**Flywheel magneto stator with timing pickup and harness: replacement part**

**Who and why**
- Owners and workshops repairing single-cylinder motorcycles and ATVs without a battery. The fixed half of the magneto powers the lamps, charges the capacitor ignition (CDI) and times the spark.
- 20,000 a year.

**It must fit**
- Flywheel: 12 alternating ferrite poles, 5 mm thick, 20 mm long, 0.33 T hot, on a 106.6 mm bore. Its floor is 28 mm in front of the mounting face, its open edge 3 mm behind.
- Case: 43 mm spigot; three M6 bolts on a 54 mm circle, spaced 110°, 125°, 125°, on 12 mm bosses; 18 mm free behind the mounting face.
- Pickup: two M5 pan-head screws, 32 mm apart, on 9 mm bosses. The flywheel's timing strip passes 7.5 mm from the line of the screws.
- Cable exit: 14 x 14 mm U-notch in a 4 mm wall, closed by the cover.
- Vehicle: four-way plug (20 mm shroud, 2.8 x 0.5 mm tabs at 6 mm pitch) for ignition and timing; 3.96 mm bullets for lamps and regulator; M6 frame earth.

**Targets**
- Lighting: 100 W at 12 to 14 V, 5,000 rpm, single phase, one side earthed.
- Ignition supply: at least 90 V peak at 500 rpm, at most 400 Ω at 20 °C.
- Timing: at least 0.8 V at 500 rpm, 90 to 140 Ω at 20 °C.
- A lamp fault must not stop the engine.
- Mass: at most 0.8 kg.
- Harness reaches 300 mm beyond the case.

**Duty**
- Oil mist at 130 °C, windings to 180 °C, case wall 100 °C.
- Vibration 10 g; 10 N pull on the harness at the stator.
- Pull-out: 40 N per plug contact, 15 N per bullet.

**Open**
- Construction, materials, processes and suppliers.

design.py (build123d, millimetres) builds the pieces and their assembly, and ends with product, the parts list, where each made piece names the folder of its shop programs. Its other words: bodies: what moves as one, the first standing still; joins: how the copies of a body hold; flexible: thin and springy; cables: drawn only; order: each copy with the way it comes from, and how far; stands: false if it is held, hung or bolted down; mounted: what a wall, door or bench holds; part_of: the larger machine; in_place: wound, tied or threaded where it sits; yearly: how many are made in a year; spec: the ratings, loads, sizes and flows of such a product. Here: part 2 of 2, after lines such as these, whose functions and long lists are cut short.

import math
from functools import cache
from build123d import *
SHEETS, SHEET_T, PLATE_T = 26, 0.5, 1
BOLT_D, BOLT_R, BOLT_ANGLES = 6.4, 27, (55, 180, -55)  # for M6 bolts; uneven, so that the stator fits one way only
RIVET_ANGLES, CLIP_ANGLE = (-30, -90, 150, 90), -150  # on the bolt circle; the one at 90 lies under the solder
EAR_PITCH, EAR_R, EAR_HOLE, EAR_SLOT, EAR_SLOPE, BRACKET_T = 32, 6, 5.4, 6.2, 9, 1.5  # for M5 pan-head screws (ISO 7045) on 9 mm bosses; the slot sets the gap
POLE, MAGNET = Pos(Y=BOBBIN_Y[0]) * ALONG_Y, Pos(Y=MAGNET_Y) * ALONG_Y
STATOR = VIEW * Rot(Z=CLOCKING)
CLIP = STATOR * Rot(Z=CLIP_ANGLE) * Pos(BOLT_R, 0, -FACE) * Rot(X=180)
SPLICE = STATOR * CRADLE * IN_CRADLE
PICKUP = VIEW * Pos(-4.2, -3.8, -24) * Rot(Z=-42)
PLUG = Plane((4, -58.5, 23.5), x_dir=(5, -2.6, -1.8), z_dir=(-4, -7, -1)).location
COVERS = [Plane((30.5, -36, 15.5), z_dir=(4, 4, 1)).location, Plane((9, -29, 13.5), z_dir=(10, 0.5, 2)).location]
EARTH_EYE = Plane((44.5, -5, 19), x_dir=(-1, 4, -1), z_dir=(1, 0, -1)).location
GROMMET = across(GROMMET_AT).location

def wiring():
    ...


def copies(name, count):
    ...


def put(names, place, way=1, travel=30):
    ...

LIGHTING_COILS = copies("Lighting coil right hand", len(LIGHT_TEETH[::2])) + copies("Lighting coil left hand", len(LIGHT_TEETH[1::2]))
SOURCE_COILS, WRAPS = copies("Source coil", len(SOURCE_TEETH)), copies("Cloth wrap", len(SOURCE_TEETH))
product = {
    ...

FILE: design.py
    "spec": {"volts": 12, "watts": 100, "grams": 700, "use": "vehicle", "mates": [["Rear plate-1", f"PCD {2 * BOLT_R}"], ["Pickup bracket-1", f"holes {EAR_PITCH}"]]},
    "bodies": {"frame": []},
    "cables": wiring(),

    "order": [
        {"put": ["Rear plate-1"]},
        *(put([c], STATOR) for c in (*copies("Lamination", SHEETS), "Front plate-1")),
        put(copies("Rivet", len(RIVET_ANGLES)), STATOR),
        {"put": ["Insulation-1"], "in_place": "poured"},  # injection moulded round the core
        *({"put": [c], "in_place": "wound"} for c in SOURCE_COILS + WRAPS + LIGHTING_COILS),
        put(["Ring terminal-1"], STATOR), {"put": ["Solder-1"], "in_place": "poured"},  # melted on with an iron
        {"group": "splice", "steps": [{"put": ["Splice-1"]}, put(["Splice sleeve-1"], SPLICE)]}, put(["@splice"], CLIP), {"put": ["Potting-1"], "in_place": "poured"},
        put(["Lead clip-1"], CLIP), put(["Clip rivet-1"], STATOR), {"put": ["Earth solder-1"], "in_place": "poured"},
        {"group": "pickup", "steps": [
            {"put": ["Bobbin-1"]}, put(copies("Solder post", 2), PICKUP, -1), {"put": ["Pickup coil-1"], "in_place": "wound"},
            *(put([c], PICKUP * POLE, -1) for c in ("Pole pin-1", "Magnet-1", "Pickup bracket-1")),
            put(["Pickup body-1"], PICKUP)]},  # moulded round the rest once the leads are soldered on
        put(["@pickup"], PICKUP, -1, 60),
        put(["Grommet-1"], GROMMET), *({"put": [c], "in_place": "threaded"} for c in ("Outer tube-1", "End tube-1")),
        put(["Ring terminal-2"], EARTH_EYE),
        *(step for k, cover in enumerate(COVERS, 1) for step in (
            {"group": f"bullet {k}", "steps": [{"put": [f"Bullet socket-{k}"]}, put([f"Bullet cover-{k}"], cover)]}, put([f"@bullet {k}"], STATOR))),
        {"group": "plug", "steps": [{"put": ["Plug housing-1"]}, put(copies("Plug pin", 4), PLUG, -1)]},
        put(["@plug"], PLUG),
    ],
}
